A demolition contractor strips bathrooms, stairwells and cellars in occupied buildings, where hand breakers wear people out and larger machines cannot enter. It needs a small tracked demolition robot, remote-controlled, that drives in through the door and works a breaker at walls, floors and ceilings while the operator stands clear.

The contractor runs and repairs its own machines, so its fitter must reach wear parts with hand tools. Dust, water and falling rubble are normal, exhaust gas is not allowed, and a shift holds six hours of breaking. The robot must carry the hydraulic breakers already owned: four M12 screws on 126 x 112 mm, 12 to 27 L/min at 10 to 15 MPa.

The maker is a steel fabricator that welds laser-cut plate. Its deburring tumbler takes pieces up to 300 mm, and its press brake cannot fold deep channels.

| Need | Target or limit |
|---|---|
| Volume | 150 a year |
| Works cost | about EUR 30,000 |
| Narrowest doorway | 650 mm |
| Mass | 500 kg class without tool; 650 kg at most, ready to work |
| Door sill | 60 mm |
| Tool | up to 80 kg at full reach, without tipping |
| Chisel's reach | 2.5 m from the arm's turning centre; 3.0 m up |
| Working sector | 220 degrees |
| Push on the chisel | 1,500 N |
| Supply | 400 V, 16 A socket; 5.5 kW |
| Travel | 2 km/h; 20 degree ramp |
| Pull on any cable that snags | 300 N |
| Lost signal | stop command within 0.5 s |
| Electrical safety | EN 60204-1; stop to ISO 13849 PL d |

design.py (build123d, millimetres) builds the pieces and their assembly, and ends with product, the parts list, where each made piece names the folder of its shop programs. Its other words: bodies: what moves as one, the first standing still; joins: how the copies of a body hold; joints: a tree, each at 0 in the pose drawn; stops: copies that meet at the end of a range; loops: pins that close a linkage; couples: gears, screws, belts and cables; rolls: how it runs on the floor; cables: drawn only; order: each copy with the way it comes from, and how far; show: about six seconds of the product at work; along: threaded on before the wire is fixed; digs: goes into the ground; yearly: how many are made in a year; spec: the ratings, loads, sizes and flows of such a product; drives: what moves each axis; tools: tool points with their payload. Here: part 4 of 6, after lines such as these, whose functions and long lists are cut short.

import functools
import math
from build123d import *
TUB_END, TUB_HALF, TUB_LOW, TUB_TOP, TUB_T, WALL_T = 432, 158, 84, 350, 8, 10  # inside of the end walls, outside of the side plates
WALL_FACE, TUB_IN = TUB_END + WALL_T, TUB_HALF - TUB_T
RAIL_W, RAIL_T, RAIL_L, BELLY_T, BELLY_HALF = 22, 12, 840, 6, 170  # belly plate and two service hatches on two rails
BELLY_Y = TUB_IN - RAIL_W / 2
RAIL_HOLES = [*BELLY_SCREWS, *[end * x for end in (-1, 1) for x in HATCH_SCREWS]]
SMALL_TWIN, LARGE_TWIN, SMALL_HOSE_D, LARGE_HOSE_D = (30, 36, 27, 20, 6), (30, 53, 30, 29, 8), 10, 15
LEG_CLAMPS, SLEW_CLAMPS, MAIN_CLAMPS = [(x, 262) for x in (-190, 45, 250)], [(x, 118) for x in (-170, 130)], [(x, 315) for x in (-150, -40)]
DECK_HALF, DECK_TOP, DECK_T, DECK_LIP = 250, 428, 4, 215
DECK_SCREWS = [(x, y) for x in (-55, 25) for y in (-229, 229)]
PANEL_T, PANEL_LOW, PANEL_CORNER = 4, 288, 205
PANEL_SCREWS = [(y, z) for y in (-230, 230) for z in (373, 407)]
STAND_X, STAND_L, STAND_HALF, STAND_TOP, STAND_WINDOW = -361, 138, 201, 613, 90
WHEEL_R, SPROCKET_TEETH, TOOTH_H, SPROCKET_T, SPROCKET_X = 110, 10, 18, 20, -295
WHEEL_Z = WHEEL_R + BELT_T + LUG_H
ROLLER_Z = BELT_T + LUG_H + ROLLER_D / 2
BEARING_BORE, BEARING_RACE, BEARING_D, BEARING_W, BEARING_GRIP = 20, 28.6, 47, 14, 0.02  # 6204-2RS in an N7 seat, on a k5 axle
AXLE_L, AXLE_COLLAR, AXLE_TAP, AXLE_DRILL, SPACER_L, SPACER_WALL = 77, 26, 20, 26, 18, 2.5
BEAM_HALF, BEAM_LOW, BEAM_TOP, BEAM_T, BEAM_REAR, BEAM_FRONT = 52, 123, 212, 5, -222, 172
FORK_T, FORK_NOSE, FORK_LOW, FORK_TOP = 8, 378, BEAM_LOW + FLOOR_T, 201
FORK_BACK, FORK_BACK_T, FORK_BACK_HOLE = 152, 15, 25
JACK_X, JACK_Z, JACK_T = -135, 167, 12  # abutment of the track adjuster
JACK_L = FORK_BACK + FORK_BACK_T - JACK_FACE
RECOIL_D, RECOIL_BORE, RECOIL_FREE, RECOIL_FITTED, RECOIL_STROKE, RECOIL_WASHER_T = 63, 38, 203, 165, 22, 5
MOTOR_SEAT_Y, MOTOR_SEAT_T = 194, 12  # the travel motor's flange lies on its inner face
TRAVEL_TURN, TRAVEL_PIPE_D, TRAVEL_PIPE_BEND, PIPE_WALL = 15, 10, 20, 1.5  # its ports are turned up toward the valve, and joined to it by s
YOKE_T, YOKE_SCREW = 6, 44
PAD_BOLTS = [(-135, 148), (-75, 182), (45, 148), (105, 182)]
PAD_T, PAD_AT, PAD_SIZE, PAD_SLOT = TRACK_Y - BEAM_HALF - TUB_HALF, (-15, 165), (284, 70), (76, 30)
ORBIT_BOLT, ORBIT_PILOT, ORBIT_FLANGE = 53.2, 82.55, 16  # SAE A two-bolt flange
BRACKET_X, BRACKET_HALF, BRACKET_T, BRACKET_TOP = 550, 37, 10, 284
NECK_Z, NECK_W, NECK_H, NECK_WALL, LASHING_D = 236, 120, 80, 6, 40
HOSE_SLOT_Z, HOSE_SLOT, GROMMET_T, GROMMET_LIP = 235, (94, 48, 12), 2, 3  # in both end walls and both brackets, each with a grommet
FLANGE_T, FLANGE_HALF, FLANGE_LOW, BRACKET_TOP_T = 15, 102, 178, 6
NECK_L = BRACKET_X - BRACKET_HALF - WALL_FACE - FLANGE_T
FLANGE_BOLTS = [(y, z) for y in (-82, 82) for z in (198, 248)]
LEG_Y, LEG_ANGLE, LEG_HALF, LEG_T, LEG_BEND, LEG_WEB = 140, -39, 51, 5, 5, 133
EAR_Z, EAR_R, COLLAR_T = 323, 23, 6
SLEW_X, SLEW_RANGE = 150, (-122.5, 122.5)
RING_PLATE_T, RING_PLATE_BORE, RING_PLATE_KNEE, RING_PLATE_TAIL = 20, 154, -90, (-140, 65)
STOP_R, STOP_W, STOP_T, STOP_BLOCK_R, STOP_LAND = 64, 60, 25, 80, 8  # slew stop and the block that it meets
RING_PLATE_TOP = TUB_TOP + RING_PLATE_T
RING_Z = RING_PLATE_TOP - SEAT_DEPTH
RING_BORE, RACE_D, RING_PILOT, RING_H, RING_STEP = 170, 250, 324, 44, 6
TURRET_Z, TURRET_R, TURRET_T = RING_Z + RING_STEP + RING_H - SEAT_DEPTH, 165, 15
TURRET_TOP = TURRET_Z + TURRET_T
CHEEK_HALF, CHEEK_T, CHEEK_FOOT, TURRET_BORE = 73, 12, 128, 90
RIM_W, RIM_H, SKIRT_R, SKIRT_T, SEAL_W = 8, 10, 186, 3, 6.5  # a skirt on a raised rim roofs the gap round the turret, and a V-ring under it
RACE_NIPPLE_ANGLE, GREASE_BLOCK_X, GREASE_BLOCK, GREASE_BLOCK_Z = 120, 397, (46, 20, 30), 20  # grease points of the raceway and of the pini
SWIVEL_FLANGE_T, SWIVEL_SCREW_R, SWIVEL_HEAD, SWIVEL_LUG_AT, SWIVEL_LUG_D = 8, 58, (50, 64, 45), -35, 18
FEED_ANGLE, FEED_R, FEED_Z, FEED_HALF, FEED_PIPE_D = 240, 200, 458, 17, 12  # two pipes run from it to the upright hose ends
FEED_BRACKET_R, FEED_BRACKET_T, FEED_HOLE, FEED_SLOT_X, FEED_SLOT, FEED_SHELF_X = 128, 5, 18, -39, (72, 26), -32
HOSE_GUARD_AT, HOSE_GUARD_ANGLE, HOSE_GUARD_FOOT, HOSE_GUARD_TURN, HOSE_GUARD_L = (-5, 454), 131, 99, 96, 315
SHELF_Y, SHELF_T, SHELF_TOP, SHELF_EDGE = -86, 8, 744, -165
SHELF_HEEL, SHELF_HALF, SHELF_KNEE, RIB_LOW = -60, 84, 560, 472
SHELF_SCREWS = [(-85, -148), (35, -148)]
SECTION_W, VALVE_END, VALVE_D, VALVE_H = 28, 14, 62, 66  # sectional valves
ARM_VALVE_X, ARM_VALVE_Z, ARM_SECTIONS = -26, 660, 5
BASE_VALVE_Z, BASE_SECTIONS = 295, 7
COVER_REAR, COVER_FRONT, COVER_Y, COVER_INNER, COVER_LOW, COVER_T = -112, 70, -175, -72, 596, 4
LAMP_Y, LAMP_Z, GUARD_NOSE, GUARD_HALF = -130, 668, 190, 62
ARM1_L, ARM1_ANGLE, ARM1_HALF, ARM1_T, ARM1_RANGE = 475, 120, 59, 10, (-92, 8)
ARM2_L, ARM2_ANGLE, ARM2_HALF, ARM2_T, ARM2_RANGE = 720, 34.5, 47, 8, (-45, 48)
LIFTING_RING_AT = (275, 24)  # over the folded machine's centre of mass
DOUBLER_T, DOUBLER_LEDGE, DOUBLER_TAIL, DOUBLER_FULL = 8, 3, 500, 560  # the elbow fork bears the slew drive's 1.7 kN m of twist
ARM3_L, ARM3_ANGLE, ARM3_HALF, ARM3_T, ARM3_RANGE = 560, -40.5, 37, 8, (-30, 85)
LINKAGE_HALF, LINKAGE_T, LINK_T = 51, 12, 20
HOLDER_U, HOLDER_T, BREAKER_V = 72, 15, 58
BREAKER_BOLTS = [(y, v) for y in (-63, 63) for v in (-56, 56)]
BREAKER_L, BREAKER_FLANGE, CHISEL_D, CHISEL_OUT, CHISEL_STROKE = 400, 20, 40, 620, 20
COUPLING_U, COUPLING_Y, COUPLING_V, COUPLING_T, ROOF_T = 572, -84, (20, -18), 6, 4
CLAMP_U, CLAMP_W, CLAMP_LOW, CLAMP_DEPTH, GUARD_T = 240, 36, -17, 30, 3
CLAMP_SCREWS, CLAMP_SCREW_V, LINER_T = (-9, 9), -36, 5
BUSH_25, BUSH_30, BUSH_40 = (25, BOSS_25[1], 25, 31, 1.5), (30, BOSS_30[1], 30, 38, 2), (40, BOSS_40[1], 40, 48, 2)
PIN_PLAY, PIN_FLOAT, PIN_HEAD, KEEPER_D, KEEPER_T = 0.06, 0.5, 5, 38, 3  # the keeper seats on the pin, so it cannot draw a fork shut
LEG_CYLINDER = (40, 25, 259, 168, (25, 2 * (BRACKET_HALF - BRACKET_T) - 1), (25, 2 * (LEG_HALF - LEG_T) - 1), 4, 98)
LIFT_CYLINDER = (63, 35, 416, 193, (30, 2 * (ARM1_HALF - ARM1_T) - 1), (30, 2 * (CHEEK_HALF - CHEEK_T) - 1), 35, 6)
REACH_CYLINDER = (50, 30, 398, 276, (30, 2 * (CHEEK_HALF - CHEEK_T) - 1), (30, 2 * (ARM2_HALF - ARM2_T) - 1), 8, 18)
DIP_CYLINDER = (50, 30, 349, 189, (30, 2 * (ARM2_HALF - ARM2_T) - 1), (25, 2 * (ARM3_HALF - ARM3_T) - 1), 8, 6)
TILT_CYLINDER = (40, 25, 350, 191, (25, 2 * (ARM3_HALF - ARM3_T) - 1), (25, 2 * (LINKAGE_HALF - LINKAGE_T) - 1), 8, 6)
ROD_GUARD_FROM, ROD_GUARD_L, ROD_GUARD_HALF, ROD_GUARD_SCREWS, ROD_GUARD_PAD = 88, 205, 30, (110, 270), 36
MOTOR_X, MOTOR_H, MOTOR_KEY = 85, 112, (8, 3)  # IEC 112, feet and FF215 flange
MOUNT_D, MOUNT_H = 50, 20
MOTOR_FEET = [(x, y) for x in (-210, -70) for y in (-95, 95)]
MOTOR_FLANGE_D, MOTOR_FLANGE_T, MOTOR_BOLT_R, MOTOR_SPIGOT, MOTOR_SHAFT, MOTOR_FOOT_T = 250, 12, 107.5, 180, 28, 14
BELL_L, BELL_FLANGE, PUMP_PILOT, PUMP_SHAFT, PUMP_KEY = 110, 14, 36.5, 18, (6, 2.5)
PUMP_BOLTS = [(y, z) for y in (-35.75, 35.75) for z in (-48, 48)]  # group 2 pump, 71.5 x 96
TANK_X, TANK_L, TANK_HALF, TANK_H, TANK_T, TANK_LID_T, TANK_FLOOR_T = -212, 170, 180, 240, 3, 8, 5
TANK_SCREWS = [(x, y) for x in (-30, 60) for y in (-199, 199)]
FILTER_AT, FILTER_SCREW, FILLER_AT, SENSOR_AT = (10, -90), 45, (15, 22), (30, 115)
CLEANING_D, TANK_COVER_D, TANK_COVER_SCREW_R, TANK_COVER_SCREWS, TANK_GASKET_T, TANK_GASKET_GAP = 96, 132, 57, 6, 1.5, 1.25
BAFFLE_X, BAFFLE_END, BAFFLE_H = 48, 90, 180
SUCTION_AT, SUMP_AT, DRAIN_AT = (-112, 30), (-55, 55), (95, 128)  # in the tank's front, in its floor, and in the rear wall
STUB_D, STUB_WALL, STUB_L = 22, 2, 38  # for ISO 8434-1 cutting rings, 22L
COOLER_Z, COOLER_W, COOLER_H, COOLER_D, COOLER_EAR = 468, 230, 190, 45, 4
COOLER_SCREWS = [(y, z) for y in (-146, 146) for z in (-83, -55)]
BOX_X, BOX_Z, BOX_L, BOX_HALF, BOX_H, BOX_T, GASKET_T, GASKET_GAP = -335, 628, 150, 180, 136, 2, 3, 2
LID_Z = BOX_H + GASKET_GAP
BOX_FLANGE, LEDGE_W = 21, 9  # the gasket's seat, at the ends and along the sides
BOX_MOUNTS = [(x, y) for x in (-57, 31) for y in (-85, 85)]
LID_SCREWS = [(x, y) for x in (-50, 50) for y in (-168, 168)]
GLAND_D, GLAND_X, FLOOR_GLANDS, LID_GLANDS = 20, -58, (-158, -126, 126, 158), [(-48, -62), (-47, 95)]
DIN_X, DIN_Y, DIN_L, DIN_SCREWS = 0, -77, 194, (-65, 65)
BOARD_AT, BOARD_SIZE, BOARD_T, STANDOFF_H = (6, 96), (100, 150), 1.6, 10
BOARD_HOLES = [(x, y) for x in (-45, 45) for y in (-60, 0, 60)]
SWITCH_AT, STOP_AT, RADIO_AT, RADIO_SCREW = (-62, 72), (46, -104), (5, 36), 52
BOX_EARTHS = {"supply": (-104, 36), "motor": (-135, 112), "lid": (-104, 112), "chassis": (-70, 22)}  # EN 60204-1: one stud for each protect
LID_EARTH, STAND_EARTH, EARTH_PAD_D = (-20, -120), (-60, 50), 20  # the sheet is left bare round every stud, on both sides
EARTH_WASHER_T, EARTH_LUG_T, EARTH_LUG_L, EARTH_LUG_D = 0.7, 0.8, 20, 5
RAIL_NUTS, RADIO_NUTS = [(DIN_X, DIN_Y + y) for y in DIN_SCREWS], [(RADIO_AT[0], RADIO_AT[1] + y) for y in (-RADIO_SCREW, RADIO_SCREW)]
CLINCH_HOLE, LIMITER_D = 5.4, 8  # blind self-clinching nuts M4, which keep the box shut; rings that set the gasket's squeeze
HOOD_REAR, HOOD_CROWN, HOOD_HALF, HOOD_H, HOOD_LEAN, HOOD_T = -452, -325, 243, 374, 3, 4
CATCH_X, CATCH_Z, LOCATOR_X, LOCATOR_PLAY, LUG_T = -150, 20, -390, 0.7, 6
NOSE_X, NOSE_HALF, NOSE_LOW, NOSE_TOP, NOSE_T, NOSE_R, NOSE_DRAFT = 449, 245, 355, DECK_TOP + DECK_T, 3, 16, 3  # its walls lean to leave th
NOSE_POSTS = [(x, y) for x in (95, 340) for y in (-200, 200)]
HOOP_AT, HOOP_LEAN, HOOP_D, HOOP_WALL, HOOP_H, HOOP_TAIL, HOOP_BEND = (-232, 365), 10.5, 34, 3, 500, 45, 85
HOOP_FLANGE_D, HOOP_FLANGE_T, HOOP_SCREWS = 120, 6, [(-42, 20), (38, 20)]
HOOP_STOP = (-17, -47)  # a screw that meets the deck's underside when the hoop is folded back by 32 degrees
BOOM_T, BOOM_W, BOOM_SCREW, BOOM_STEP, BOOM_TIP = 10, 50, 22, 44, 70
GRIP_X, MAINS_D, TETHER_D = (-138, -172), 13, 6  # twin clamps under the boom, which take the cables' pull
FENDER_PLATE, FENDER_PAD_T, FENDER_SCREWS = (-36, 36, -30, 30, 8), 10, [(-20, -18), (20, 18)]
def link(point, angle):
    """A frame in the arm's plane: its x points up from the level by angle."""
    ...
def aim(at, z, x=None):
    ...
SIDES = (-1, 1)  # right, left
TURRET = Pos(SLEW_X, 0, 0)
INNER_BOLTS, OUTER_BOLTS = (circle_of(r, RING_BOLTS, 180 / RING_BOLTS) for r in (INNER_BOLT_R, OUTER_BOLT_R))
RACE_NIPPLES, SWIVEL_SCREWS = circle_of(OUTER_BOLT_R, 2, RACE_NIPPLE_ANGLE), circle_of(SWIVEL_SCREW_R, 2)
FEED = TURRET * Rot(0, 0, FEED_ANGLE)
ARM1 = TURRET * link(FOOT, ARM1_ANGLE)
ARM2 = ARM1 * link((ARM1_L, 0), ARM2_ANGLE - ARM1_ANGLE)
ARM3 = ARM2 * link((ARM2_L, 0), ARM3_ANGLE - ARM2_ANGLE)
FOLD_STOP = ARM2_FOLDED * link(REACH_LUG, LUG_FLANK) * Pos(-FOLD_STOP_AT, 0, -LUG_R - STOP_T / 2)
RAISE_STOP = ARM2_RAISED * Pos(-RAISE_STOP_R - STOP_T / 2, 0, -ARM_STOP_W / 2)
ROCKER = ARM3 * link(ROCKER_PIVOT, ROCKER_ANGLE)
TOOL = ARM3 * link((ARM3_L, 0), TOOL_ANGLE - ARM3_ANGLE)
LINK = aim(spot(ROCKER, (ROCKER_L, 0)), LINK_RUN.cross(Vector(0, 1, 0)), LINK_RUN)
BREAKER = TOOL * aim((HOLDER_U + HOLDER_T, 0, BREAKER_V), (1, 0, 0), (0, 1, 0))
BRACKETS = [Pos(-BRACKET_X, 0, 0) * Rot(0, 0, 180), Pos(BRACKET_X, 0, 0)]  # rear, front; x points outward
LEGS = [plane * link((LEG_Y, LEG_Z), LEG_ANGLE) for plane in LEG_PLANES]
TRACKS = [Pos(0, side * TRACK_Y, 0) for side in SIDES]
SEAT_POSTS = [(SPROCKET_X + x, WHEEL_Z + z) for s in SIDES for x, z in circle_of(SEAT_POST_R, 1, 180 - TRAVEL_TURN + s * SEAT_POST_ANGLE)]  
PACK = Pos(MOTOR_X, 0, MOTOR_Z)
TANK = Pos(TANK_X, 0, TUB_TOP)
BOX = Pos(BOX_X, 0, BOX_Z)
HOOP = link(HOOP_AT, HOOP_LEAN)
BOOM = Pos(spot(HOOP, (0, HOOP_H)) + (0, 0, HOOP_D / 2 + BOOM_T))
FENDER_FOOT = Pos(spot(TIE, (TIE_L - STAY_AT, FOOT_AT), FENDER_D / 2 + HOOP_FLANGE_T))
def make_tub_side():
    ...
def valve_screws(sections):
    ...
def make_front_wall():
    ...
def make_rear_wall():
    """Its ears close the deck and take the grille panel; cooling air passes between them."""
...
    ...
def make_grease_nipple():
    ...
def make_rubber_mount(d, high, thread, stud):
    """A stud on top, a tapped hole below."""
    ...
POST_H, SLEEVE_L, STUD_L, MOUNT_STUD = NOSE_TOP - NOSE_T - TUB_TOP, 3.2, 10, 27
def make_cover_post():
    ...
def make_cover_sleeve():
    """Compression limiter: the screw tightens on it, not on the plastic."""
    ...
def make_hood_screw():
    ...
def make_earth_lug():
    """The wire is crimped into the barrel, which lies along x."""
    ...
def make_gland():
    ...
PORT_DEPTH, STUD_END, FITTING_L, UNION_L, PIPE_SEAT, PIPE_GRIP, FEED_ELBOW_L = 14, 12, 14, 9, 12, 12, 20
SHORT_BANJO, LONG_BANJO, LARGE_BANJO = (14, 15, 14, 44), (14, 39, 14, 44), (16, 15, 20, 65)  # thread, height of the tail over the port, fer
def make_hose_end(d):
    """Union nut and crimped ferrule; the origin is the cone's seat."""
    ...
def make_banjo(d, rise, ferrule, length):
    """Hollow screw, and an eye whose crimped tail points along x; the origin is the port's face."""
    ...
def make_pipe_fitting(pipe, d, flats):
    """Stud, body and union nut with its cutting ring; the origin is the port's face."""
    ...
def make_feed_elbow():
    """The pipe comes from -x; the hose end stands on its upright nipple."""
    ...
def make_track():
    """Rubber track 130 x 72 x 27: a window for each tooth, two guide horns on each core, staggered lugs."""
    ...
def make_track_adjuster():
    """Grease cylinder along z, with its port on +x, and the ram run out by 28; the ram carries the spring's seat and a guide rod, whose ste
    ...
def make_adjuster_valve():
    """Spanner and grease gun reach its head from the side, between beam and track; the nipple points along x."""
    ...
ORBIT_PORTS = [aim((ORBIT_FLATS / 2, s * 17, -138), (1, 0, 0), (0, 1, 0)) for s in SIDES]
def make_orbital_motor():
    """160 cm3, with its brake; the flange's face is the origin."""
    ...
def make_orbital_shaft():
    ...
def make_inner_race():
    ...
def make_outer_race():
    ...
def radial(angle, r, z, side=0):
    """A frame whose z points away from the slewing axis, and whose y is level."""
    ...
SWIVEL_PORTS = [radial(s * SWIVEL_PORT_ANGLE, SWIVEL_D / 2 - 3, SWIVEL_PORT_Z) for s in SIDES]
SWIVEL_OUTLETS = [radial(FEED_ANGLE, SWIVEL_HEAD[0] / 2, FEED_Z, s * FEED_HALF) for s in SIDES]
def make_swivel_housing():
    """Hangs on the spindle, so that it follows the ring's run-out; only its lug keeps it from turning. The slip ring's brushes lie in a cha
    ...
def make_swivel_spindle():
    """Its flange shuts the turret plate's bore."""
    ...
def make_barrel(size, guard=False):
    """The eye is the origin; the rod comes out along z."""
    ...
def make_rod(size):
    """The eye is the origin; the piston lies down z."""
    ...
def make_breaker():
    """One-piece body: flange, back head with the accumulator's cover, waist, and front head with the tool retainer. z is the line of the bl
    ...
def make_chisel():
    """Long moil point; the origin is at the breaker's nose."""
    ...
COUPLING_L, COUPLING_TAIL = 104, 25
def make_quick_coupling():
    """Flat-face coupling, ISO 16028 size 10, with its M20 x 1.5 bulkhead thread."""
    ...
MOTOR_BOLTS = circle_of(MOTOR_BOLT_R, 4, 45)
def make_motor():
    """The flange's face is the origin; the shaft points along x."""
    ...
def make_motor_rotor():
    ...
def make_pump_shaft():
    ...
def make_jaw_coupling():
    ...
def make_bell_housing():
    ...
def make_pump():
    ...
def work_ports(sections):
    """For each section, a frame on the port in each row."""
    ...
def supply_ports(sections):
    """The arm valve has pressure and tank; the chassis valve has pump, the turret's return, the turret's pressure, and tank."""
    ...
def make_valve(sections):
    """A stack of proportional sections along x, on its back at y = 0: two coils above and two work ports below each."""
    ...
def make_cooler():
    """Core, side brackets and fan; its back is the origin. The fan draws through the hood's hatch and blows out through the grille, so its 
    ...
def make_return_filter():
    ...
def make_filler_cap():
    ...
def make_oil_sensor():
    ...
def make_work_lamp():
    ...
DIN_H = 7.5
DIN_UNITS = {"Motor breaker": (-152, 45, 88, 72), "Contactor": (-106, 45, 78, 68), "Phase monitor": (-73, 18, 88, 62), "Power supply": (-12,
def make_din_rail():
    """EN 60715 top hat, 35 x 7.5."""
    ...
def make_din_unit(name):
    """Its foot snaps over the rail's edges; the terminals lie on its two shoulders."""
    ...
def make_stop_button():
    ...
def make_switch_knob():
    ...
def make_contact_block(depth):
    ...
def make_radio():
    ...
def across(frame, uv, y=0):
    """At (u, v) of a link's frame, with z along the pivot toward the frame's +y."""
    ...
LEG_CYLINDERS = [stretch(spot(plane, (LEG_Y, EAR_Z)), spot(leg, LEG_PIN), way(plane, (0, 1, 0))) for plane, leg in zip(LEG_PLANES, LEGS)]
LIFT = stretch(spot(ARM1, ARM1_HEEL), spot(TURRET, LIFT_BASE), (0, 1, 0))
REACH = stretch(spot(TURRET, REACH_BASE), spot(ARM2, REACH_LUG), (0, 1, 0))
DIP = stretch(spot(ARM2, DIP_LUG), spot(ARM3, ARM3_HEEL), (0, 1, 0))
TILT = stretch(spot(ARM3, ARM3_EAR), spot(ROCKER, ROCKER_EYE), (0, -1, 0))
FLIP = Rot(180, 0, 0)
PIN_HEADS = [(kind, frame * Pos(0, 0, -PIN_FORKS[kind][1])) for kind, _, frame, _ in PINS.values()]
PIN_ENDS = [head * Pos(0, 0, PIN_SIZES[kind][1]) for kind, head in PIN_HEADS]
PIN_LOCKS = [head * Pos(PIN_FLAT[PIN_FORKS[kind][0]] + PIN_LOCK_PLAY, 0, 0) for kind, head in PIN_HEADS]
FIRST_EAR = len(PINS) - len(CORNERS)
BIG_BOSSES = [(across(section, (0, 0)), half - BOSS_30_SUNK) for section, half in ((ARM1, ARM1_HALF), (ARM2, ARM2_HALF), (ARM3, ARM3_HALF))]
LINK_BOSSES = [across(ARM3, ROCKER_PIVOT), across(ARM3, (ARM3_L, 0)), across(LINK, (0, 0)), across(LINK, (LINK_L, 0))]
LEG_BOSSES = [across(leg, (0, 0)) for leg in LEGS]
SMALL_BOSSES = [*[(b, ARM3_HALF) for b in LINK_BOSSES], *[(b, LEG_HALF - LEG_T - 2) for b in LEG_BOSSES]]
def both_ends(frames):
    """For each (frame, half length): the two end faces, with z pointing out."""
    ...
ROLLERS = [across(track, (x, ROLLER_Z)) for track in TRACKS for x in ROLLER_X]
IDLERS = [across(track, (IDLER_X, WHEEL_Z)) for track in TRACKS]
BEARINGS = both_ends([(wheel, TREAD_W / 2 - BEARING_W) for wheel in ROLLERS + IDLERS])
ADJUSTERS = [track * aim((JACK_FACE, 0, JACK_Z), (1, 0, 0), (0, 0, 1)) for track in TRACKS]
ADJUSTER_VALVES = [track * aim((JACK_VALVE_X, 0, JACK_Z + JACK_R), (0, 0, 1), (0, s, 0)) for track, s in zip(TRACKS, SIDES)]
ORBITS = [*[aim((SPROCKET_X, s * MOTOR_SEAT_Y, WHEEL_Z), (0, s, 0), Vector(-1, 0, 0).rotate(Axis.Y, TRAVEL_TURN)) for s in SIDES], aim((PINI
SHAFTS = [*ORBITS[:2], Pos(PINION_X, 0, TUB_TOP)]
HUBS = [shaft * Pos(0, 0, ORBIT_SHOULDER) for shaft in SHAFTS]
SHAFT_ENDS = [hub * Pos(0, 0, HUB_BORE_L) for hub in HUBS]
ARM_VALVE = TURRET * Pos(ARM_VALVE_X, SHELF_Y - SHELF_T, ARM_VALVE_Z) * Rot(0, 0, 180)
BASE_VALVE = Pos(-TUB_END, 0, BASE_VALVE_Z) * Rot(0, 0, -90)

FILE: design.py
COOLER = Pos(-TUB_END, 0, COOLER_Z)
PUMP = PACK * Pos(BELL_L, 0, 0)
TANK_LID = TANK * Pos(0, 0, TANK_H)
FILTER = Pos(0, 0, TANK_LID_T) * TANK_LID * Pos(*FILTER_AT)
SENSOR = Pos(0, 0, TANK_LID_T) * TANK_LID * Pos(*SENSOR_AT)
TANK_GASKET = TANK_LID * Pos(*FILLER_AT, TANK_LID_T)
TANK_COVER = TANK_GASKET * Pos(0, 0, TANK_GASKET_GAP)
LID = BOX * Pos(0, 0, LID_Z)
BOARD = BOX * Pos(*BOARD_AT, STANDOFF_H)
RADIO = LID * Pos(*RADIO_AT, BOX_T)
SWITCH = BOX * aim((-BOX_L / 2, *SWITCH_AT), (-1, 0, 0), (0, 1, 0))
STOP = LID * Pos(*STOP_AT, BOX_T)
GLANDS = [*[BOX * Pos(GLAND_X, y, 0) * FLIP for y in FLOOR_GLANDS], *[LID * Pos(x, y, BOX_T) for x, y in LID_GLANDS]]
DIN = {name: BOX * Pos(DIN_X, unit[0], BOX_T + DIN_H) for name, unit in DIN_UNITS.items()}
LAMP = TURRET * aim((COVER_FRONT + COVER_T, LAMP_Y, LAMP_Z), (1, 0, 0))
HOOD = Pos(0, 0, DECK_TOP)
LUGS = [HOOD * Pos(0, -s * play, 0) * catch_frame(x, s) * Pos(0, 0, -HOOD_T) for x, play in ((CATCH_X, 0), (LOCATOR_X, LOCATOR_PLAY)) for s in SIDES]
TOOL_COUPLERS = [ARM2 * aim((COUPLING_U + COUPLING_T / 2, COUPLING_Y, v), (1, 0, 0), (0, 0, 1)) for v in COUPLING_V]
COUPLING_NUTS = [place * Pos(0, 0, -COUPLING_T) * FLIP for place in TOOL_COUPLERS]
BASE_PORTS = [[BASE_VALVE * at for at in pair] for pair in work_ports(BASE_SECTIONS)]
ARM_NIPPLES = [ARM_VALVE * at * Pos(0, 0, FITTING_L) for pair in work_ports(ARM_SECTIONS) for at in pair]
FEED_FITTINGS, FEED_ELBOWS = [TURRET * at for at in SWIVEL_OUTLETS], [FEED * Pos(FEED_R, s * FEED_HALF, FEED_Z) for s in SIDES]
HOSE_ENDS = [*[place * Pos(0, 0, -COUPLING_TAIL) * FLIP for place in TOOL_COUPLERS], *[place * Pos(0, 0, COUPLING_L) for place in TOOL_COUPLERS],
             *[elbow * Pos(0, 0, FEED_ELBOW_L) for elbow in FEED_ELBOWS], *ARM_NIPPLES[:2],
             *[BASE_VALVE * at * Pos(0, 0, FITTING_L) for at in supply_ports(BASE_SECTIONS)[:3]], *[TURRET * at * Pos(0, 0, FITTING_L) for at in SWIVEL_PORTS]]
# The chassis valve's sections, counted from the left. Those of the tracks are piped: for each side and row, the fittings on motor and valve.
TRAVEL_FITTINGS = [[(motor * at, valve) for at, valve in zip(ORBIT_PORTS[::s], BASE_PORTS[section])] for motor, section, s in zip(ORBITS, (5, 1), SIDES)]
# The others have banjos, whose screws are reached from below: the section, and the angle from straight ahead to the right at which its hoses leave.
BANJO_SECTIONS = {"rear right": (2, 180), "slew": (3, 0), "rear left": (4, 180), "front right": (0, -45), "front left": (6, 45)}
BANJOS = {(name, row): (BASE_PORTS[section][row] * Rot(0, 0, turn), LONG_BANJO if turn == 180 * row else SHORT_BANJO) for name, (section, turn) in BANJO_SECTIONS.items() for row in (0, 1)}
SHORT_BANJOS, LONG_BANJOS = ([place for place, size in BANJOS.values() if size == kind] for kind in (SHORT_BANJO, LONG_BANJO))
LARGE_BANJOS = [*[ARM_VALVE * at for at in supply_ports(ARM_SECTIONS)], BASE_VALVE * supply_ports(BASE_SECTIONS)[3] * Rot(0, 0, 20)]
on_tub_side = lambda side, places: [aim((x, side * TUB_IN, z), (0, -side, 0), (1, 0, 0)) for x, z in places]
SMALL_CLAMPS = on_tub_side(-1, LEG_CLAMPS) + on_tub_side(1, LEG_CLAMPS + SLEW_CLAMPS)
LARGE_CLAMPS = on_tub_side(-1, MAIN_CLAMPS) + on_tub_side(1, MAIN_CLAMPS)
GREASE_POINTS = [*[TURRET * Pos(x, y, TURRET_TOP) for x, y in RACE_NIPPLES], aim((GREASE_BLOCK_X + GREASE_BLOCK[0], 0, RING_PLATE_TOP + GREASE_BLOCK_Z), (1, 0, 0))]
TANK_STUBS = [TANK * aim((TANK_L / 2 - TANK_T - 2, *SUCTION_AT), (1, 0, 0)), TANK * Pos(*SUMP_AT, TANK_FLOOR_T - 1) * FLIP]
DRAIN = aim((STUB_L - WALL_FACE, *DRAIN_AT), (-1, 0, 0))
GRIPS = [BOOM * Pos(x, 0, 0) * Rot(0, 180, 0) for x in GRIP_X]
# Earth studs: a frame on the face that the thread stands out of, with x along the lug, and the sheet's thickness.
EARTHS = {**{name: (BOX * aim((BOX_T - BOX_L / 2, *BOX_EARTHS[name]), (1, 0, 0), lug), BOX_T) for name, lug in (("supply", (0, 1, 0)), ("motor", (0, 0, -1)), ("lid", (0, 1, 0)))},
          "chassis": (BOX * aim((-BOX_L / 2, *BOX_EARTHS["chassis"]), (-1, 0, 0), (0, 1, 0)), BOX_T),
          "on lid": (LID * aim((*LID_EARTH, 0), (0, 0, -1), (0, 1, 0)), BOX_T),
          "on chassis": (Pos(STAND_X, 0, 0) * aim((*STAND_EARTH, STAND_TOP), (0, 0, 1), (0, -1, 0)), DECK_T)}
EARTH_WASHERS = [face for stud, t in EARTHS.values() for face in (stud * Pos(0, 0, -t) * FLIP, stud)]
EARTH_LUGS = {name: stud * Pos(0, 0, EARTH_WASHER_T + NUT_H[6]) for name, (stud, _) in EARTHS.items()}
BLIND_NUTS = [*[BOX * Pos(x, y) for x, y in RAIL_NUTS], *[BOX * Pos(x, y, BOX_H - BOX_T) for x, y in LID_SCREWS], *[LID * Pos(x, y) for x, y in RADIO_NUTS]]

# Weld nuts: the sheet that each lies behind, and its frame.
deck_at = lambda y: "Right deck-1" if y < 0 else "Left deck-1"
SMALL_NUTS = [*[(deck_at(y), Pos(x, y, z - DECK_T) * FLIP) for places, z in ((DECK_SCREWS, DECK_TOP), (NOSE_POSTS, TUB_TOP)) for x, y in places],
              *[("Box stand-1", Pos(BOX_X + x, y, STAND_TOP - DECK_T) * FLIP) for x, y in BOX_MOUNTS]]
LARGE_NUTS = [*[(deck_at(y), TANK * Pos(x, y, -DECK_T) * FLIP) for x, y in TANK_SCREWS],
              *[(deck_at(s), aim((HOOP_AT[0] + x, s * (DECK_HALF - DECK_T), HOOP_AT[1] + z), (0, -s, 0))) for s in SIDES for x, z in HOOP_SCREWS]]
PLUG, TETHER_PLUG = Pos(-672, -122, 770) * FLIP, Pos(-830, -50, 620) * FLIP

# Screws are of class 10.9. Those without a lock nut or lock washer are set with medium threadlocker; in the tank's lid and the box's walls, with sealant.
SCREWS = {
    "Keeper screw": "ISO7380 M8x16", "Shaft screw": "ISO7380 M8x16", "Belly screw": "ISO4017 M8x16", "Deck screw": "ISO7380 M6x16", "Panel screw": "ISO7380 M8x12",
    "Pad bolt": "ISO4017 M12x25", "Post bolt": "ISO4017 M12x25", "Yoke screw": "ISO7380 M8x16", "Axle screw": "ISO7380 M10x20", "Idler screw": "ISO7380 M10x20", "Travel bolt": "ISO4762 M12x30",
    "Flange bolt": "ISO4017 M12x25", "Ring screw": "ISO4762 M10x45", "Turret screw": "ISO4762 M10x35", "Slew bolt": "ISO4762 M12x35", "Valve screw": "ISO4762 M8x70",
    "Cover screw": "ISO7380 M6x12", "Guard screw": "ISO7380 M6x10", "Clamp screw": "ISO7380 M6x10", "Breaker screw": "ISO4762 M12x35", "Bell screw": "ISO4762 M12x40",
    "Pump screw": "ISO4762 M8x30", "Mount screw": "ISO4017 M10x16", "Tank screw": "ISO4762 M8x16", "Filter screw": "ISO4762 M6x16", "Cooler screw": "ISO4762 M8x12",
    "Box screw": "ISO7380 M6x10", "Earth screw": "ISO4762 M6x20", "Rail screw": "ISO7380 M4x8", "Board screw": "ISO4762 M3x6", "Lid screw": "ISO7380 M4x10", "Radio screw": "ISO7380 M4x10",
    "Post screw": "ISO7380 M6x12", "Hoop screw": "ISO4017 M8x16", "Boom screw": "ISO4017 M8x20", "Fender screw": "ISO7380 M8x20", "Lamp screw": "ISO7380 M8x20",
    "Jack screw": "ISO4017 M12x25", "Cleaning screw": "ISO4762 M6x16", "Grip screw": "ISO4017 M8x40", "Hoop stop": "ISO7380 M8x25", "Recoil screw": "ISO4017 M12x25",
    "Swivel screw": "ISO4762 M8x20", "Small clamp screw": "ISO7380 M6x35", "Large clamp screw": "ISO7380 M8x40",
}

if __name__ == "__main__":
    by_size = {size: make_screw(size) for size in set(SCREWS.values())}
    screw = {name: by_size[size] for name, size in SCREWS.items()}
    copies = lambda piece, places: [place * piece for place in places]
    pair = lambda frame, y: [frame * Pos(0, s * y, 0) for s in SIDES]
    pins = lambda kind: [place for k, place in PIN_HEADS if k == kind]

    assembly = Compound(children=[
        *copies(make_tub_side(), pair(Pos(), TUB_HALF - TUB_T / 2)),  # Tub side
        Location((-TUB_END - WALL_T / 2, 0, 0)) * make_rear_wall(),  # Rear wall-1
        Location((TUB_END + WALL_T / 2, 0, 0)) * make_front_wall(),  # Front wall-1
        *copies(make_belly_rail(), pair(Pos(0, 0, TUB_LOW + RAIL_T / 2), BELLY_Y)),  # Belly rail
        Location((SLEW_X, 0, TUB_TOP + RING_PLATE_T / 2)) * make_ring_plate(),  # Ring plate-1
        TURRET * Pos(0, 0, RING_PLATE_TOP + STOP_T / 2) * make_slew_block(),  # Slew block-1
        Location((GREASE_BLOCK_X, 0, RING_PLATE_TOP)) * make_grease_block(),  # Grease block-1
        DRAIN * make_drain_pipe(),  # Drain pipe-1
        Location() * make_right_deck(),  # Right deck-1
        Location() * make_left_deck(),  # Left deck-1
        Location((STAND_X, 0, 0)) * make_box_stand(),  # Box stand-1
        *copies(make_weld_nut(6), [place for _, place in SMALL_NUTS]),  # Small weld nut
        *copies(make_weld_nut(8), [place for _, place in LARGE_NUTS]),  # Large weld nut
        FENDER_FOOT * Pos(0, DECK_T + FENDER_PAD_T / 2, 0) * make_fender_pad(),  # Fender pad-1
        *copies(make_hood_lug(), [lug * Pos(0, 0, -LUG_T / 2) * Rot(-90, 0, 0) for lug in LUGS]),  # Hood lug
        Location((0, 0, DECK_TOP)) * make_deck_plate(),  # Deck plate-1
        *copies(screw["Deck screw"], [Pos(x, y, DECK_TOP + DECK_T) for x, y in DECK_SCREWS]),  # Deck screw
        *copies(make_quick_coupling(), TOOL_COUPLERS),  # Quick coupling
        *copies(hexagon(27, 0, BULKHEAD_NUT, 20), COUPLING_NUTS),  # Coupling nut
        *copies(make_hose_end(20), HOSE_ENDS),  # Hose end
        *copies(make_hose_end(14), ARM_NIPPLES[2:]),  # Small hose end
        *copies(make_banjo(*SHORT_BANJO), SHORT_BANJOS),  # Short banjo
        *copies(make_banjo(*LONG_BANJO), LONG_BANJOS),  # Long banjo
        *copies(make_banjo(*LARGE_BANJO), LARGE_BANJOS),  # Large banjo
        *copies(make_pipe_fitting(TRAVEL_PIPE_D, 14, 19), [ends[k] for k in (0, 1) for side in TRAVEL_FITTINGS for ends in side]),  # Pipe fitting
        *copies(make_long_pipe(), [Pos((side[0][0] * Pos(0, 0, PIPE_SEAT)).position) for side in TRAVEL_FITTINGS]),  # Long pipe
        *copies(make_short_pipe(), [Pos((side[1][0] * Pos(0, 0, PIPE_SEAT)).position) for side in TRAVEL_FITTINGS]),  # Short pipe
        *copies(make_twin_clamp(SMALL_TWIN, SMALL_HOSE_D, SMALL_HOSE_D), SMALL_CLAMPS),  # Small clamp
        *copies(screw["Small clamp screw"], [clamp * Pos(0, 0, SMALL_TWIN[2]) for clamp in SMALL_CLAMPS]),  # Small clamp screw
        *copies(make_twin_clamp(LARGE_TWIN, LARGE_HOSE_D, LARGE_HOSE_D), LARGE_CLAMPS),  # Large clamp
        *copies(screw["Large clamp screw"], [clamp * Pos(0, 0, LARGE_TWIN[2]) for clamp in LARGE_CLAMPS]),  # Large clamp screw
        Location((-WALL_FACE, 0, 0)) * make_grille_panel(),  # Grille panel-1
        *copies(screw["Panel screw"], [aim((-WALL_FACE - PANEL_T, y, z), (-1, 0, 0)) for y, z in PANEL_SCREWS]),  # Panel screw
        Location((0, 0, TUB_LOW - BELLY_T / 2)) * make_belly_plate(),  # Belly plate-1
        *copies(make_belly_hatch(), [Pos(0, 0, TUB_LOW - BELLY_T / 2) * Rot(0, 0, turn) for turn in (180, 0)]),  # Belly hatch
        *copies(screw["Belly screw"], [Pos(x, s * BELLY_Y, TUB_LOW - BELLY_T) * FLIP for x in RAIL_HOLES for s in SIDES]),  # Belly screw

        *copies(make_track(), TRACKS),  # Track
        *copies(make_track_beam(), TRACKS),  # Track beam
        *copies(make_beam_floor(), [track * Pos(0, 0, BEAM_LOW) for track in TRACKS]),  # Beam floor
        *copies(make_fork_guide(), [track * Pos(0, 0, BEAM_TOP - 1.5 * BEAM_T) for track in TRACKS]),  # Fork guide
        *copies(make_jack_plate(), [track * Pos(JACK_X, 0, 0) for track in TRACKS]),  # Jack plate
        *copies(make_motor_seat(), pair(Pos(), MOTOR_SEAT_Y + MOTOR_SEAT_T / 2)),  # Motor seat
        *copies(make_seat_post(), [aim((x, s * TUB_HALF, z), (0, -s, 0)) for s in SIDES for x, z in SEAT_POSTS]),  # Seat post
        *copies(make_beam_pad(), pair(Pos(), TUB_HALF + PAD_T / 2)),  # Beam pad
        *copies(screw["Pad bolt"], [aim((x, s * TUB_IN, z), (0, -s, 0)) for s in SIDES for x, z in PAD_BOLTS]),  # Pad bolt
        *copies(screw["Post bolt"], [aim((x, s * TUB_IN, z), (0, -s, 0)) for s in SIDES for x, z in SEAT_POSTS]),  # Post bolt
        *copies(make_fork_side(), [place for track in TRACKS for place in pair(track, (AXLE_L + FORK_T) / 2)]),  # Fork side
        *copies(make_fork_back(), [track * Pos(FORK_BACK + FORK_BACK_T / 2, 0, 0) for track in TRACKS]),  # Fork back
        *copies(make_track_adjuster(), ADJUSTERS),  # Track adjuster
        *copies(make_adjuster_valve(), ADJUSTER_VALVES),  # Adjuster valve
        *copies(tube(RECOIL_BORE, RECOIL_D, 0, RECOIL_FITTED), [a * Pos(0, 0, JACK_L - FORK_BACK_T - RECOIL_FITTED) for a in ADJUSTERS]),  # Recoil spring
        *copies(tube(13, 35, 0, RECOIL_WASHER_T), [a * Pos(0, 0, JACK_L) for a in ADJUSTERS]),  # Recoil washer
        *copies(screw["Recoil screw"], [a * Pos(0, 0, JACK_L + RECOIL_WASHER_T) for a in ADJUSTERS]),  # Recoil screw
        *copies(screw["Jack screw"], [a * Pos(0, 0, -JACK_T) * FLIP for a in ADJUSTERS]),  # Jack screw
        *copies(make_roller_yoke(), [Pos(wheel.position) for wheel in ROLLERS]),  # Roller yoke
        *copies(screw["Yoke screw"], [Pos(wheel.position + (s * YOKE_SCREW, 0, BEAM_LOW - YOKE_T - ROLLER_Z)) * FLIP for wheel in ROLLERS for s in SIDES]),  # Yoke screw
        *copies(make_roller(), ROLLERS),  # Roller
        *copies(make_idler(), IDLERS),  # Idler
        *copies(make_wheel_axle(), ROLLERS + IDLERS),  # Wheel axle
        *copies(tube(BEARING_BORE, BEARING_RACE, 0, BEARING_W), BEARINGS),  # Bearing inner ring
        *copies(tube(BEARING_RACE + 0.2, BEARING_D, 0, BEARING_W), BEARINGS),  # Bearing outer ring
        *copies(make_axle_spacer(), [seat * Pos(0, 0, BEARING_W) for seat in BEARINGS]),  # Axle spacer
        *copies(screw["Axle screw"], both_ends([(wheel, AXLE_L / 2 + YOKE_T) for wheel in ROLLERS])),  # Axle screw
        *copies(screw["Idler screw"], both_ends([(wheel, AXLE_L / 2 + FORK_T) for wheel in IDLERS])),  # Idler screw

        *copies(make_orbital_motor(), ORBITS),  # Orbital motor
        *copies(make_orbital_shaft(), SHAFTS),  # Orbital shaft
        *copies(screw["Travel bolt"], [motor * Pos(s * ORBIT_BOLT, 0, -ORBIT_FLANGE) * FLIP for motor in ORBITS[:2] for s in SIDES]),  # Travel bolt
        *copies(make_sprocket_hub(), HUBS[:2]),  # Sprocket hub
        *copies(make_sprocket(), [across(track, (SPROCKET_X, WHEEL_Z)) for track in TRACKS]),  # Sprocket

        *copies(make_bracket_plate(), [b * Pos(BRACKET_HALF - BRACKET_T / 2, 0, 0) for b in BRACKETS]),  # Bracket plate
        *copies(make_bracket_back(), [b * Pos(BRACKET_T / 2 - BRACKET_HALF, 0, 0) for b in BRACKETS]),  # Bracket back
        *copies(make_grommet(), [b * Pos(x, 0, HOSE_SLOT_Z) for b in BRACKETS for x in (BRACKET_T / 2 - BRACKET_HALF, TUB_END + WALL_T / 2 - BRACKET_X)]),  # Grommet
        *copies(make_bracket_neck(), [b * Pos(-BRACKET_HALF - NECK_L, 0, NECK_Z) for b in BRACKETS]),  # Bracket neck
        *copies(make_bracket_flange(), [b * Pos(-BRACKET_HALF - NECK_L - FLANGE_T / 2, 0, 0) for b in BRACKETS]),  # Bracket flange
        *copies(make_bracket_top(), [b * Pos(0, 0, BRACKET_TOP) for b in BRACKETS]),  # Bracket top
        *copies(make_leg_boss(), LEG_BOSSES),  # Leg boss
        *copies(screw["Flange bolt"], [aim((end * TUB_END, y, z), (-end, 0, 0)) for end in SIDES for y, z in FLANGE_BOLTS]),  # Flange bolt
        *copies(make_leg(), LEGS),  # Leg
        *copies(make_leg_sole(), LEGS),  # Leg sole
        *copies(make_leg_collar(), [place for leg in LEGS for place in pair(leg, LEG_HALF + COLLAR_T / 2)]),  # Leg collar
        *copies(make_barrel(LEG_CYLINDER), [c[0] for c in LEG_CYLINDERS]),  # Leg barrel
        *copies(make_rod(LEG_CYLINDER), [c[1] for c in LEG_CYLINDERS]),  # Leg rod

        Location((SLEW_X, 0, RING_Z)) * make_inner_race(),  # Inner race-1
        Location((SLEW_X, 0, RING_Z + RING_STEP)) * make_outer_race(),  # Outer race-1
        *copies(screw["Ring screw"], [TURRET * Pos(x, y, RING_Z + RING_H - 11) for x, y in INNER_BOLTS]),  # Ring screw
        *copies(screw["Turret screw"], [TURRET * Pos(x, y, TURRET_TOP) for x, y in OUTER_BOLTS]),  # Turret screw
        *copies(screw["Slew bolt"], [ORBITS[2] * Pos(s * ORBIT_BOLT, 0, -ORBIT_FLANGE) * FLIP for s in SIDES]),  # Slew bolt
        HUBS[2] * make_pinion(),  # Pinion-1
        TURRET * Pos(0, 0, TURRET_Z + TURRET_T / 2) * make_turret_plate(),  # Turret plate-1
        *copies(make_turret_cheek(), pair(TURRET, CHEEK_HALF - CHEEK_T / 2)),  # Turret cheek
        TURRET * Pos(STOP_R, 0, 0) * make_slew_stop(),  # Slew stop-1
        TURRET * Pos(0, 0, TURRET_TOP) * make_skirt_rim(),  # Skirt rim-1
        TURRET * Pos(0, 0, TURRET_TOP + RIM_H) * make_turret_skirt(),  # Turret skirt-1
        TURRET * make_turret_seal(),  # Turret seal-1
        TURRET * make_swivel_housing(),  # Swivel housing-1
        TURRET * make_swivel_spindle(),  # Swivel spindle-1
        *copies(screw["Swivel screw"], [TURRET * Pos(x, y, TURRET_TOP + SWIVEL_FLANGE_T) for x, y in SWIVEL_SCREWS]),  # Swivel screw
        *copies(make_pipe_fitting(FEED_PIPE_D, 16, 22), FEED_FITTINGS),  # Feed fitting
        *copies(make_feed_pipe(), [fitting * Pos(0, 0, PIPE_SEAT) for fitting in FEED_FITTINGS]),  # Feed pipe
        FEED * Pos(FEED_BRACKET_R, 0, 0) * make_feed_bracket(),  # Feed bracket-1
        *copies(make_pipe_grommet(), [TURRET * radial(FEED_ANGLE, FEED_BRACKET_R, FEED_Z, s * FEED_HALF) for s in SIDES]),  # Pipe grommet
        *copies(make_feed_elbow(), FEED_ELBOWS),  # Feed elbow
        TURRET * link(HOSE_GUARD_AT, HOSE_GUARD_ANGLE) * aim((0, SHELF_Y - SHELF_T, 0), (1, 0, 0), (0, -1, 0)) * make_hose_guard(),  # Hose guard-1
        TURRET * make_valve_shelf(),  # Valve shelf-1
        *copies(make_shelf_rib(), [TURRET * Pos(x, 0, 0) for x in (SHELF_HEEL - SHELF_T / 2, ARM_VALVE_X + SHELF_HALF + SHELF_T / 2)]),  # Shelf rib
        ARM_VALVE * make_valve(ARM_SECTIONS),  # Arm valve-1
        BASE_VALVE * make_valve(BASE_SECTIONS),  # Chassis valve-1
        *copies(screw["Valve screw"], [v * aim((x, VALVE_D, 0), (0, 1, 0)) for v, n in ((ARM_VALVE, ARM_SECTIONS), (BASE_VALVE, BASE_SECTIONS)) for x in valve_screws(n)]),  # Valve screw
        TURRET * make_valve_cover(),  # Valve cover-1
        *copies(screw["Cover screw"], [TURRET * Pos(x, y, SHELF_TOP + COVER_T) for x, y in SHELF_SCREWS]),  # Cover screw
        TURRET * make_lamp_guard(),  # Lamp guard-1
        LAMP * make_work_lamp(),  # Work lamp-1
        LAMP * Pos(0, 0, -2 * COVER_T) * FLIP * screw["Lamp screw"],  # Lamp screw-1

        *copies(make_first_arm_side(), pair(ARM1, ARM1_HALF - ARM1_T / 2)),  # First arm side
        ARM1 * make_first_arm_back(),  # First arm back-1
        ARM1 * make_first_arm_front(),  # First arm front-1
        BIG_BOSSES[0][0] * make_first_arm_boss(),  # First arm boss-1
        *copies(make_shoulder_collar(), pair(ARM1 * Pos(ARM1_L, 0, 0), ARM1_HALF + COLLAR_T / 2)),  # Shoulder collar
        ARM1 * RAISE_STOP * make_raise_stop(),  # Raise stop-1
        ARM1 * FOLD_STOP * make_fold_stop(),  # Fold stop-1
        *copies(make_second_arm_side(), pair(ARM2, ARM2_HALF - ARM2_T / 2)),  # Second arm side
        ARM2 * make_second_arm_top(),  # Second arm top-1
        ARM2 * make_second_arm_bottom(),  # Second arm bottom-1
        BIG_BOSSES[1][0] * make_second_arm_boss(),  # Second arm boss-1
        *copies(make_tail_block(), pair(ARM2, ARM2_HALF - ARM2_T - STOP_T / 2)),  # Tail block
        *copies(make_elbow_doubler(), pair(ARM2, ARM2_HALF + DOUBLER_T / 2)),  # Elbow doubler
        across(ARM2, LIFTING_RING_AT, ARM2_HALF) * Rot(0, 0, 180) * make_lifting_ring(),  # Lifting ring-1
        ARM2 * make_coupling_guard(),  # Coupling guard-1
        ARM2 * Pos(COUPLING_U, 0, 0) * make_coupling_plate(),  # Coupling plate-1
        ARM2 * Pos(CLAMP_U, 0, 0) * make_hose_clamp(),  # Hose clamp-1
        ARM2 * Pos(CLAMP_U, 0, 0) * make_clamp_liner(),  # Clamp liner-1
        *copies(screw["Clamp screw"], [ARM2 * aim((CLAMP_U + u, -ARM2_HALF - GUARD_T, CLAMP_SCREW_V), (0, -1, 0)) for u in CLAMP_SCREWS]),  # Clamp screw
        *copies(make_third_arm_side(), pair(ARM3, ARM3_HALF - ARM3_T / 2)),  # Third arm side
        ARM3 * make_third_arm_back(),  # Third arm back-1
        ARM3 * make_third_arm_front(),  # Third arm front-1
        BIG_BOSSES[2][0] * make_third_arm_boss(),  # Third arm boss-1
        *copies(make_link_boss(), LINK_BOSSES),  # Link boss
        *copies(make_rocker(), pair(ROCKER, LINKAGE_HALF - LINKAGE_T / 2)),  # Rocker
        LINK * make_link_web(),  # Link web-1
        *copies(make_holder_cheek(), pair(TOOL, LINKAGE_HALF - LINKAGE_T / 2)),  # Holder cheek
        TOOL * Pos(HOLDER_U + HOLDER_T / 2, 0, 0) * make_holder_plate(),  # Holder plate-1
        BREAKER * make_breaker(),  # Breaker-1
        BREAKER * Pos(0, 0, BREAKER_L) * make_chisel(),  # Chisel-1
        *copies(tube(13, 19.5, 0, 2), [BREAKER * Pos(y, v, BREAKER_FLANGE) for y, v in BREAKER_BOLTS]),  # Breaker washer
        *copies(screw["Breaker screw"], [BREAKER * Pos(y, v, BREAKER_FLANGE + 2) for y, v in BREAKER_BOLTS]),  # Breaker screw
        LIFT[0] * make_barrel(LIFT_CYLINDER),  # Lift barrel-1
        LIFT[1] * make_rod(LIFT_CYLINDER),  # Lift rod-1
        REACH[0] * make_barrel(REACH_CYLINDER),  # Reach barrel-1
        REACH[1] * make_rod(REACH_CYLINDER),  # Reach rod-1
        DIP[0] * make_barrel(DIP_CYLINDER),  # Dip barrel-1
        DIP[1] * make_rod(DIP_CYLINDER),  # Dip rod-1
        TILT[0] * make_barrel(TILT_CYLINDER, guard=True),  # Tilt barrel-1
        TILT[1] * make_rod(TILT_CYLINDER),  # Tilt rod-1
        TILT[0] * make_rod_guard(),  # Rod guard-1
        *copies(screw["Guard screw"], [TILT[0] * aim((ROD_GUARD_PAD + GUARD_T, 0, z), (1, 0, 0)) for z in ROD_GUARD_SCREWS]),  # Guard screw

        *copies(make_bush(*BUSH_40), both_ends(BIG_BOSSES[1:2])),  # Shoulder bush
        *copies(make_bush(*BUSH_30), both_ends(BIG_BOSSES[::2])),  # Large bush
        *copies(make_bush(*BUSH_25), both_ends(SMALL_BOSSES)),  # Small bush
        *copies(make_turret_pin(), pins("Turret pin")),  # Turret pin
        *copies(make_shoulder_pin(), pins("Shoulder pin")),  # Shoulder pin
        *copies(make_heel_pin(), pins("Heel pin")),  # Heel pin
        *copies(make_lug_pin(), pins("Lug pin")),  # Lug pin
        *copies(make_elbow_pin(), pins("Elbow pin")),  # Elbow pin
        *copies(make_short_pin(), pins("Short pin")),  # Short pin
        *copies(make_link_pin(), pins("Link pin")),  # Link pin
        *copies(make_leg_pin(), pins("Leg pin")),  # Leg pin
        *copies(make_pin_lock(), PIN_LOCKS[:FIRST_EAR]),  # Pin lock
        *copies(make_ear_lock(), PIN_LOCKS[FIRST_EAR:]),  # Ear lock
        *copies(make_grease_nipple(), [head * Pos(0, 0, -PIN_HEAD) * FLIP for _, head in PIN_HEADS] + GREASE_POINTS),  # Grease nipple
        PIN_ENDS[0] * make_shoulder_keeper(),  # Shoulder keeper-1
        *copies(make_keeper(), PIN_ENDS[1:] + SHAFT_ENDS),  # Keeper
        *copies(screw["Keeper screw"], [end * Pos(0, 0, KEEPER_T) for end in PIN_ENDS]),  # Keeper screw
        *copies(screw["Shaft screw"], [end * Pos(0, 0, KEEPER_T) for end in SHAFT_ENDS]),  # Shaft screw

        PACK * make_motor(),  # Motor-1
        PACK * make_motor_rotor(),  # Motor rotor-1
        PACK * make_jaw_coupling(),  # Jaw coupling-1
        PACK * make_bell_housing(),  # Bell housing-1
        PUMP * make_pump(),  # Pump-1
        PUMP * make_pump_shaft(),  # Pump shaft-1
        *copies(screw["Bell screw"], [PACK * aim((BELL_FLANGE, y, z), (1, 0, 0)) for y, z in MOTOR_BOLTS]),  # Bell screw
        *copies(make_nut(12), [PACK * aim((-MOTOR_FLANGE_T, y, z), (-1, 0, 0)) for y, z in MOTOR_BOLTS]),  # Bell nut
        *copies(screw["Pump screw"], [PUMP * aim((18, y, z), (1, 0, 0)) for y, z in PUMP_BOLTS]),  # Pump screw
        *copies(make_rubber_mount(MOUNT_D, MOUNT_H, 10, MOUNT_STUD), [Pos(MOTOR_X + x, y, TUB_LOW) for x, y in MOTOR_FEET]),  # Motor mount
        *copies(make_lock_nut(10), [PACK * Pos(x, y, MOTOR_FOOT_T - MOTOR_H) for x, y in MOTOR_FEET]),  # Mount nut
        *copies(screw["Mount screw"], [Pos(MOTOR_X + x, y, TUB_LOW - BELLY_T) * FLIP for x, y in MOTOR_FEET]),  # Mount screw
        TANK * make_tank_floor(),  # Tank floor-1
        TANK * make_tank_back(),  # Tank back-1
        TANK * make_tank_front(),  # Tank front-1
        TANK * Pos(BAFFLE_X, 0, 0) * make_tank_baffle(),  # Tank baffle-1
        TANK_LID * make_tank_lid(),  # Tank lid-1
        TANK_GASKET * make_tank_gasket(),  # Tank gasket-1
        TANK_COVER * make_tank_cover(),  # Tank cover-1
        *copies(screw["Cleaning screw"], [TANK_COVER * Pos(x, y, TANK_LID_T) for x, y in COVER_BOLTS]),  # Cleaning screw
        *copies(make_tank_stub(), TANK_STUBS),  # Tank stub
        DRAIN * Pos(0, 0, DRAIN_L) * make_drain_cap(),  # Drain cap-1
        *copies(screw["Tank screw"], [TANK * Pos(x, y, TANK_FLOOR_T) for x, y in TANK_SCREWS]),  # Tank screw
        FILTER * make_return_filter(),  # Return filter-1
        *copies(screw["Filter screw"], [FILTER * Pos(s * FILTER_SCREW, 0, 8) for s in SIDES]),  # Filter screw
        TANK_COVER * Pos(0, 0, TANK_LID_T) * make_filler_cap(),  # Filler cap-1
        SENSOR * make_oil_sensor(),  # Oil sensor-1
        COOLER * make_cooler(),  # Oil cooler-1
        *copies(screw["Cooler screw"], [COOLER * aim((COOLER_EAR, y, z), (1, 0, 0)) for y, z in COOLER_SCREWS]),  # Cooler screw

        BOX * make_box_body(),  # Box body-1
        *copies(make_box_end(), [BOX * Rot(0, 0, 180), BOX]),  # Box end
        *copies(make_box_ledge(), [BOX * Pos(s * (BOX_L / 2 - BOX_T - LEDGE_W / 2), 0, BOX_H - BOX_T / 2) for s in SIDES]),  # Box ledge
        *copies(make_rubber_mount(20, BOX_Z - STAND_TOP, 6, STUD_L), [BOX * Pos(x, y) * FLIP for x, y in BOX_MOUNTS]),  # Box mount
        *copies(screw["Box screw"], [BOX * Pos(x, y, BOX_T) for x, y in BOX_MOUNTS]),  # Box screw
        *copies(make_gland(), GLANDS),  # Gland
        *copies(hexagon(24, 0, 4, GLAND_D), [gland * Pos(0, 0, -BOX_T) * FLIP for gland in GLANDS]),  # Gland nut
        *copies(make_blind_nut(), [place * FLIP for place in BLIND_NUTS]),  # Blind nut
        *copies(screw["Earth screw"], [washer * Pos(0, 0, EARTH_WASHER_T) for washer in EARTH_WASHERS[::2]]),  # Earth screw
        *copies(tube(6.4, 11, 0, EARTH_WASHER_T), EARTH_WASHERS),  # Earth washer
        *copies(make_nut(6), [washer * Pos(0, 0, EARTH_WASHER_T) for washer in EARTH_WASHERS[1::2]]),  # Earth nut
        *copies(make_earth_lug(), EARTH_LUGS.values()),  # Earth lug
        *copies(make_lock_nut(6), [lug * Pos(0, 0, EARTH_LUG_T) for lug in EARTH_LUGS.values()]),  # Earth lock nut
        BOX * Pos(DIN_X, DIN_Y, BOX_T) * make_din_rail(),  # DIN rail-1
        *copies(screw["Rail screw"], [BOX * Pos(x, y, BOX_T + 1) for x, y in RAIL_NUTS]),  # Rail screw
        DIN["Motor breaker"] * make_din_unit("Motor breaker"),  # Motor breaker-1
        DIN["Contactor"] * make_din_unit("Contactor"),  # Contactor-1
        DIN["Phase monitor"] * make_din_unit("Phase monitor"),  # Phase monitor-1
        DIN["Power supply"] * make_din_unit("Power supply"),  # Power supply-1
        BOARD * make_control_board(),  # Control board-1
        *copies(tube(3, 4.2, 0, STANDOFF_H), [BOARD * Pos(x, y, -STANDOFF_H) for x, y in BOARD_HOLES]),  # Standoff
        *copies(screw["Board screw"], [BOARD * Pos(x, y, BOARD_T) for x, y in BOARD_HOLES]),  # Board screw
        SWITCH * make_switch_knob(),  # Switch knob-1
        SWITCH * Pos(0, 0, -BOX_T) * make_contact_block(28),  # Main switch-1
        BOX * Pos(0, 0, BOX_H) * make_lid_gasket(),  # Lid gasket-1
        *copies(tube(4.3, LIMITER_D, 0, GASKET_GAP), [BOX * Pos(x, y, BOX_H) for x, y in LID_SCREWS]),  # Lid spacer
        LID * make_box_lid(),  # Box lid-1
        *copies(screw["Lid screw"], [LID * Pos(x, y, BOX_T) for x, y in LID_SCREWS]),  # Lid screw
        STOP * make_stop_button(),  # Stop button-1
        STOP * Pos(0, 0, -BOX_T) * make_contact_block(38),  # Stop contacts-1
        RADIO * make_radio(),  # Radio receiver-1
        *copies(screw["Radio screw"], [LID * Pos(x, y, BOX_T + 3) for x, y in RADIO_NUTS]),  # Radio screw

        HOOD * make_hood(),  # Hood-1

        *copies(make_hood_screw(), [lug * Pos(0, CATCH_Z, HOOD_T) for lug in LUGS[:2]]),  # Hood screw
        Location((0, 0, NOSE_LOW)) * make_front_cover(),  # Front cover-1
        *copies(make_cover_post(), [Pos(x, y, TUB_TOP) for x, y in NOSE_POSTS]),  # Cover post
        *copies(make_cover_sleeve(), [Pos(x, y, TUB_TOP + POST_H) for x, y in NOSE_POSTS]),  # Cover sleeve
        *copies(screw["Post screw"], [Pos(x, y, TUB_TOP + POST_H + SLEEVE_L + 1) for x, y in NOSE_POSTS]),  # Post screw
        HOOP * make_hoop(),  # Hoop-1
        *copies(make_hoop_flange(), pair(link(HOOP_AT, 0), DECK_HALF + HOOP_FLANGE_T / 2)),  # Hoop flange
        *copies(screw["Hoop screw"], [aim((HOOP_AT[0] + x, s * (DECK_HALF + HOOP_FLANGE_T), HOOP_AT[1] + z), (0, s, 0)) for s in SIDES for x, z in HOOP_SCREWS]),  # Hoop screw
        *copies(screw["Hoop stop"], [link(HOOP_AT, 0) * aim((HOOP_STOP[0], s * (DECK_HALF + HOOP_FLANGE_T), HOOP_STOP[1]), (0, s, 0)) for s in SIDES]),  # Hoop stop
        BOOM * make_boom_pad(),  # Boom pad-1
        BOOM * make_cable_boom(),  # Cable boom-1
        *copies(screw["Boom screw"], [BOOM * Pos(s * BOOM_SCREW, 0, BOOM_T) for s in SIDES]),  # Boom screw
        *copies(make_twin_clamp(LARGE_TWIN, MAINS_D, TETHER_D), GRIPS),  # Cable clamp
        *copies(screw["Grip screw"], [grip * Pos(0, 0, LARGE_TWIN[2]) for grip in GRIPS]),  # Grip screw
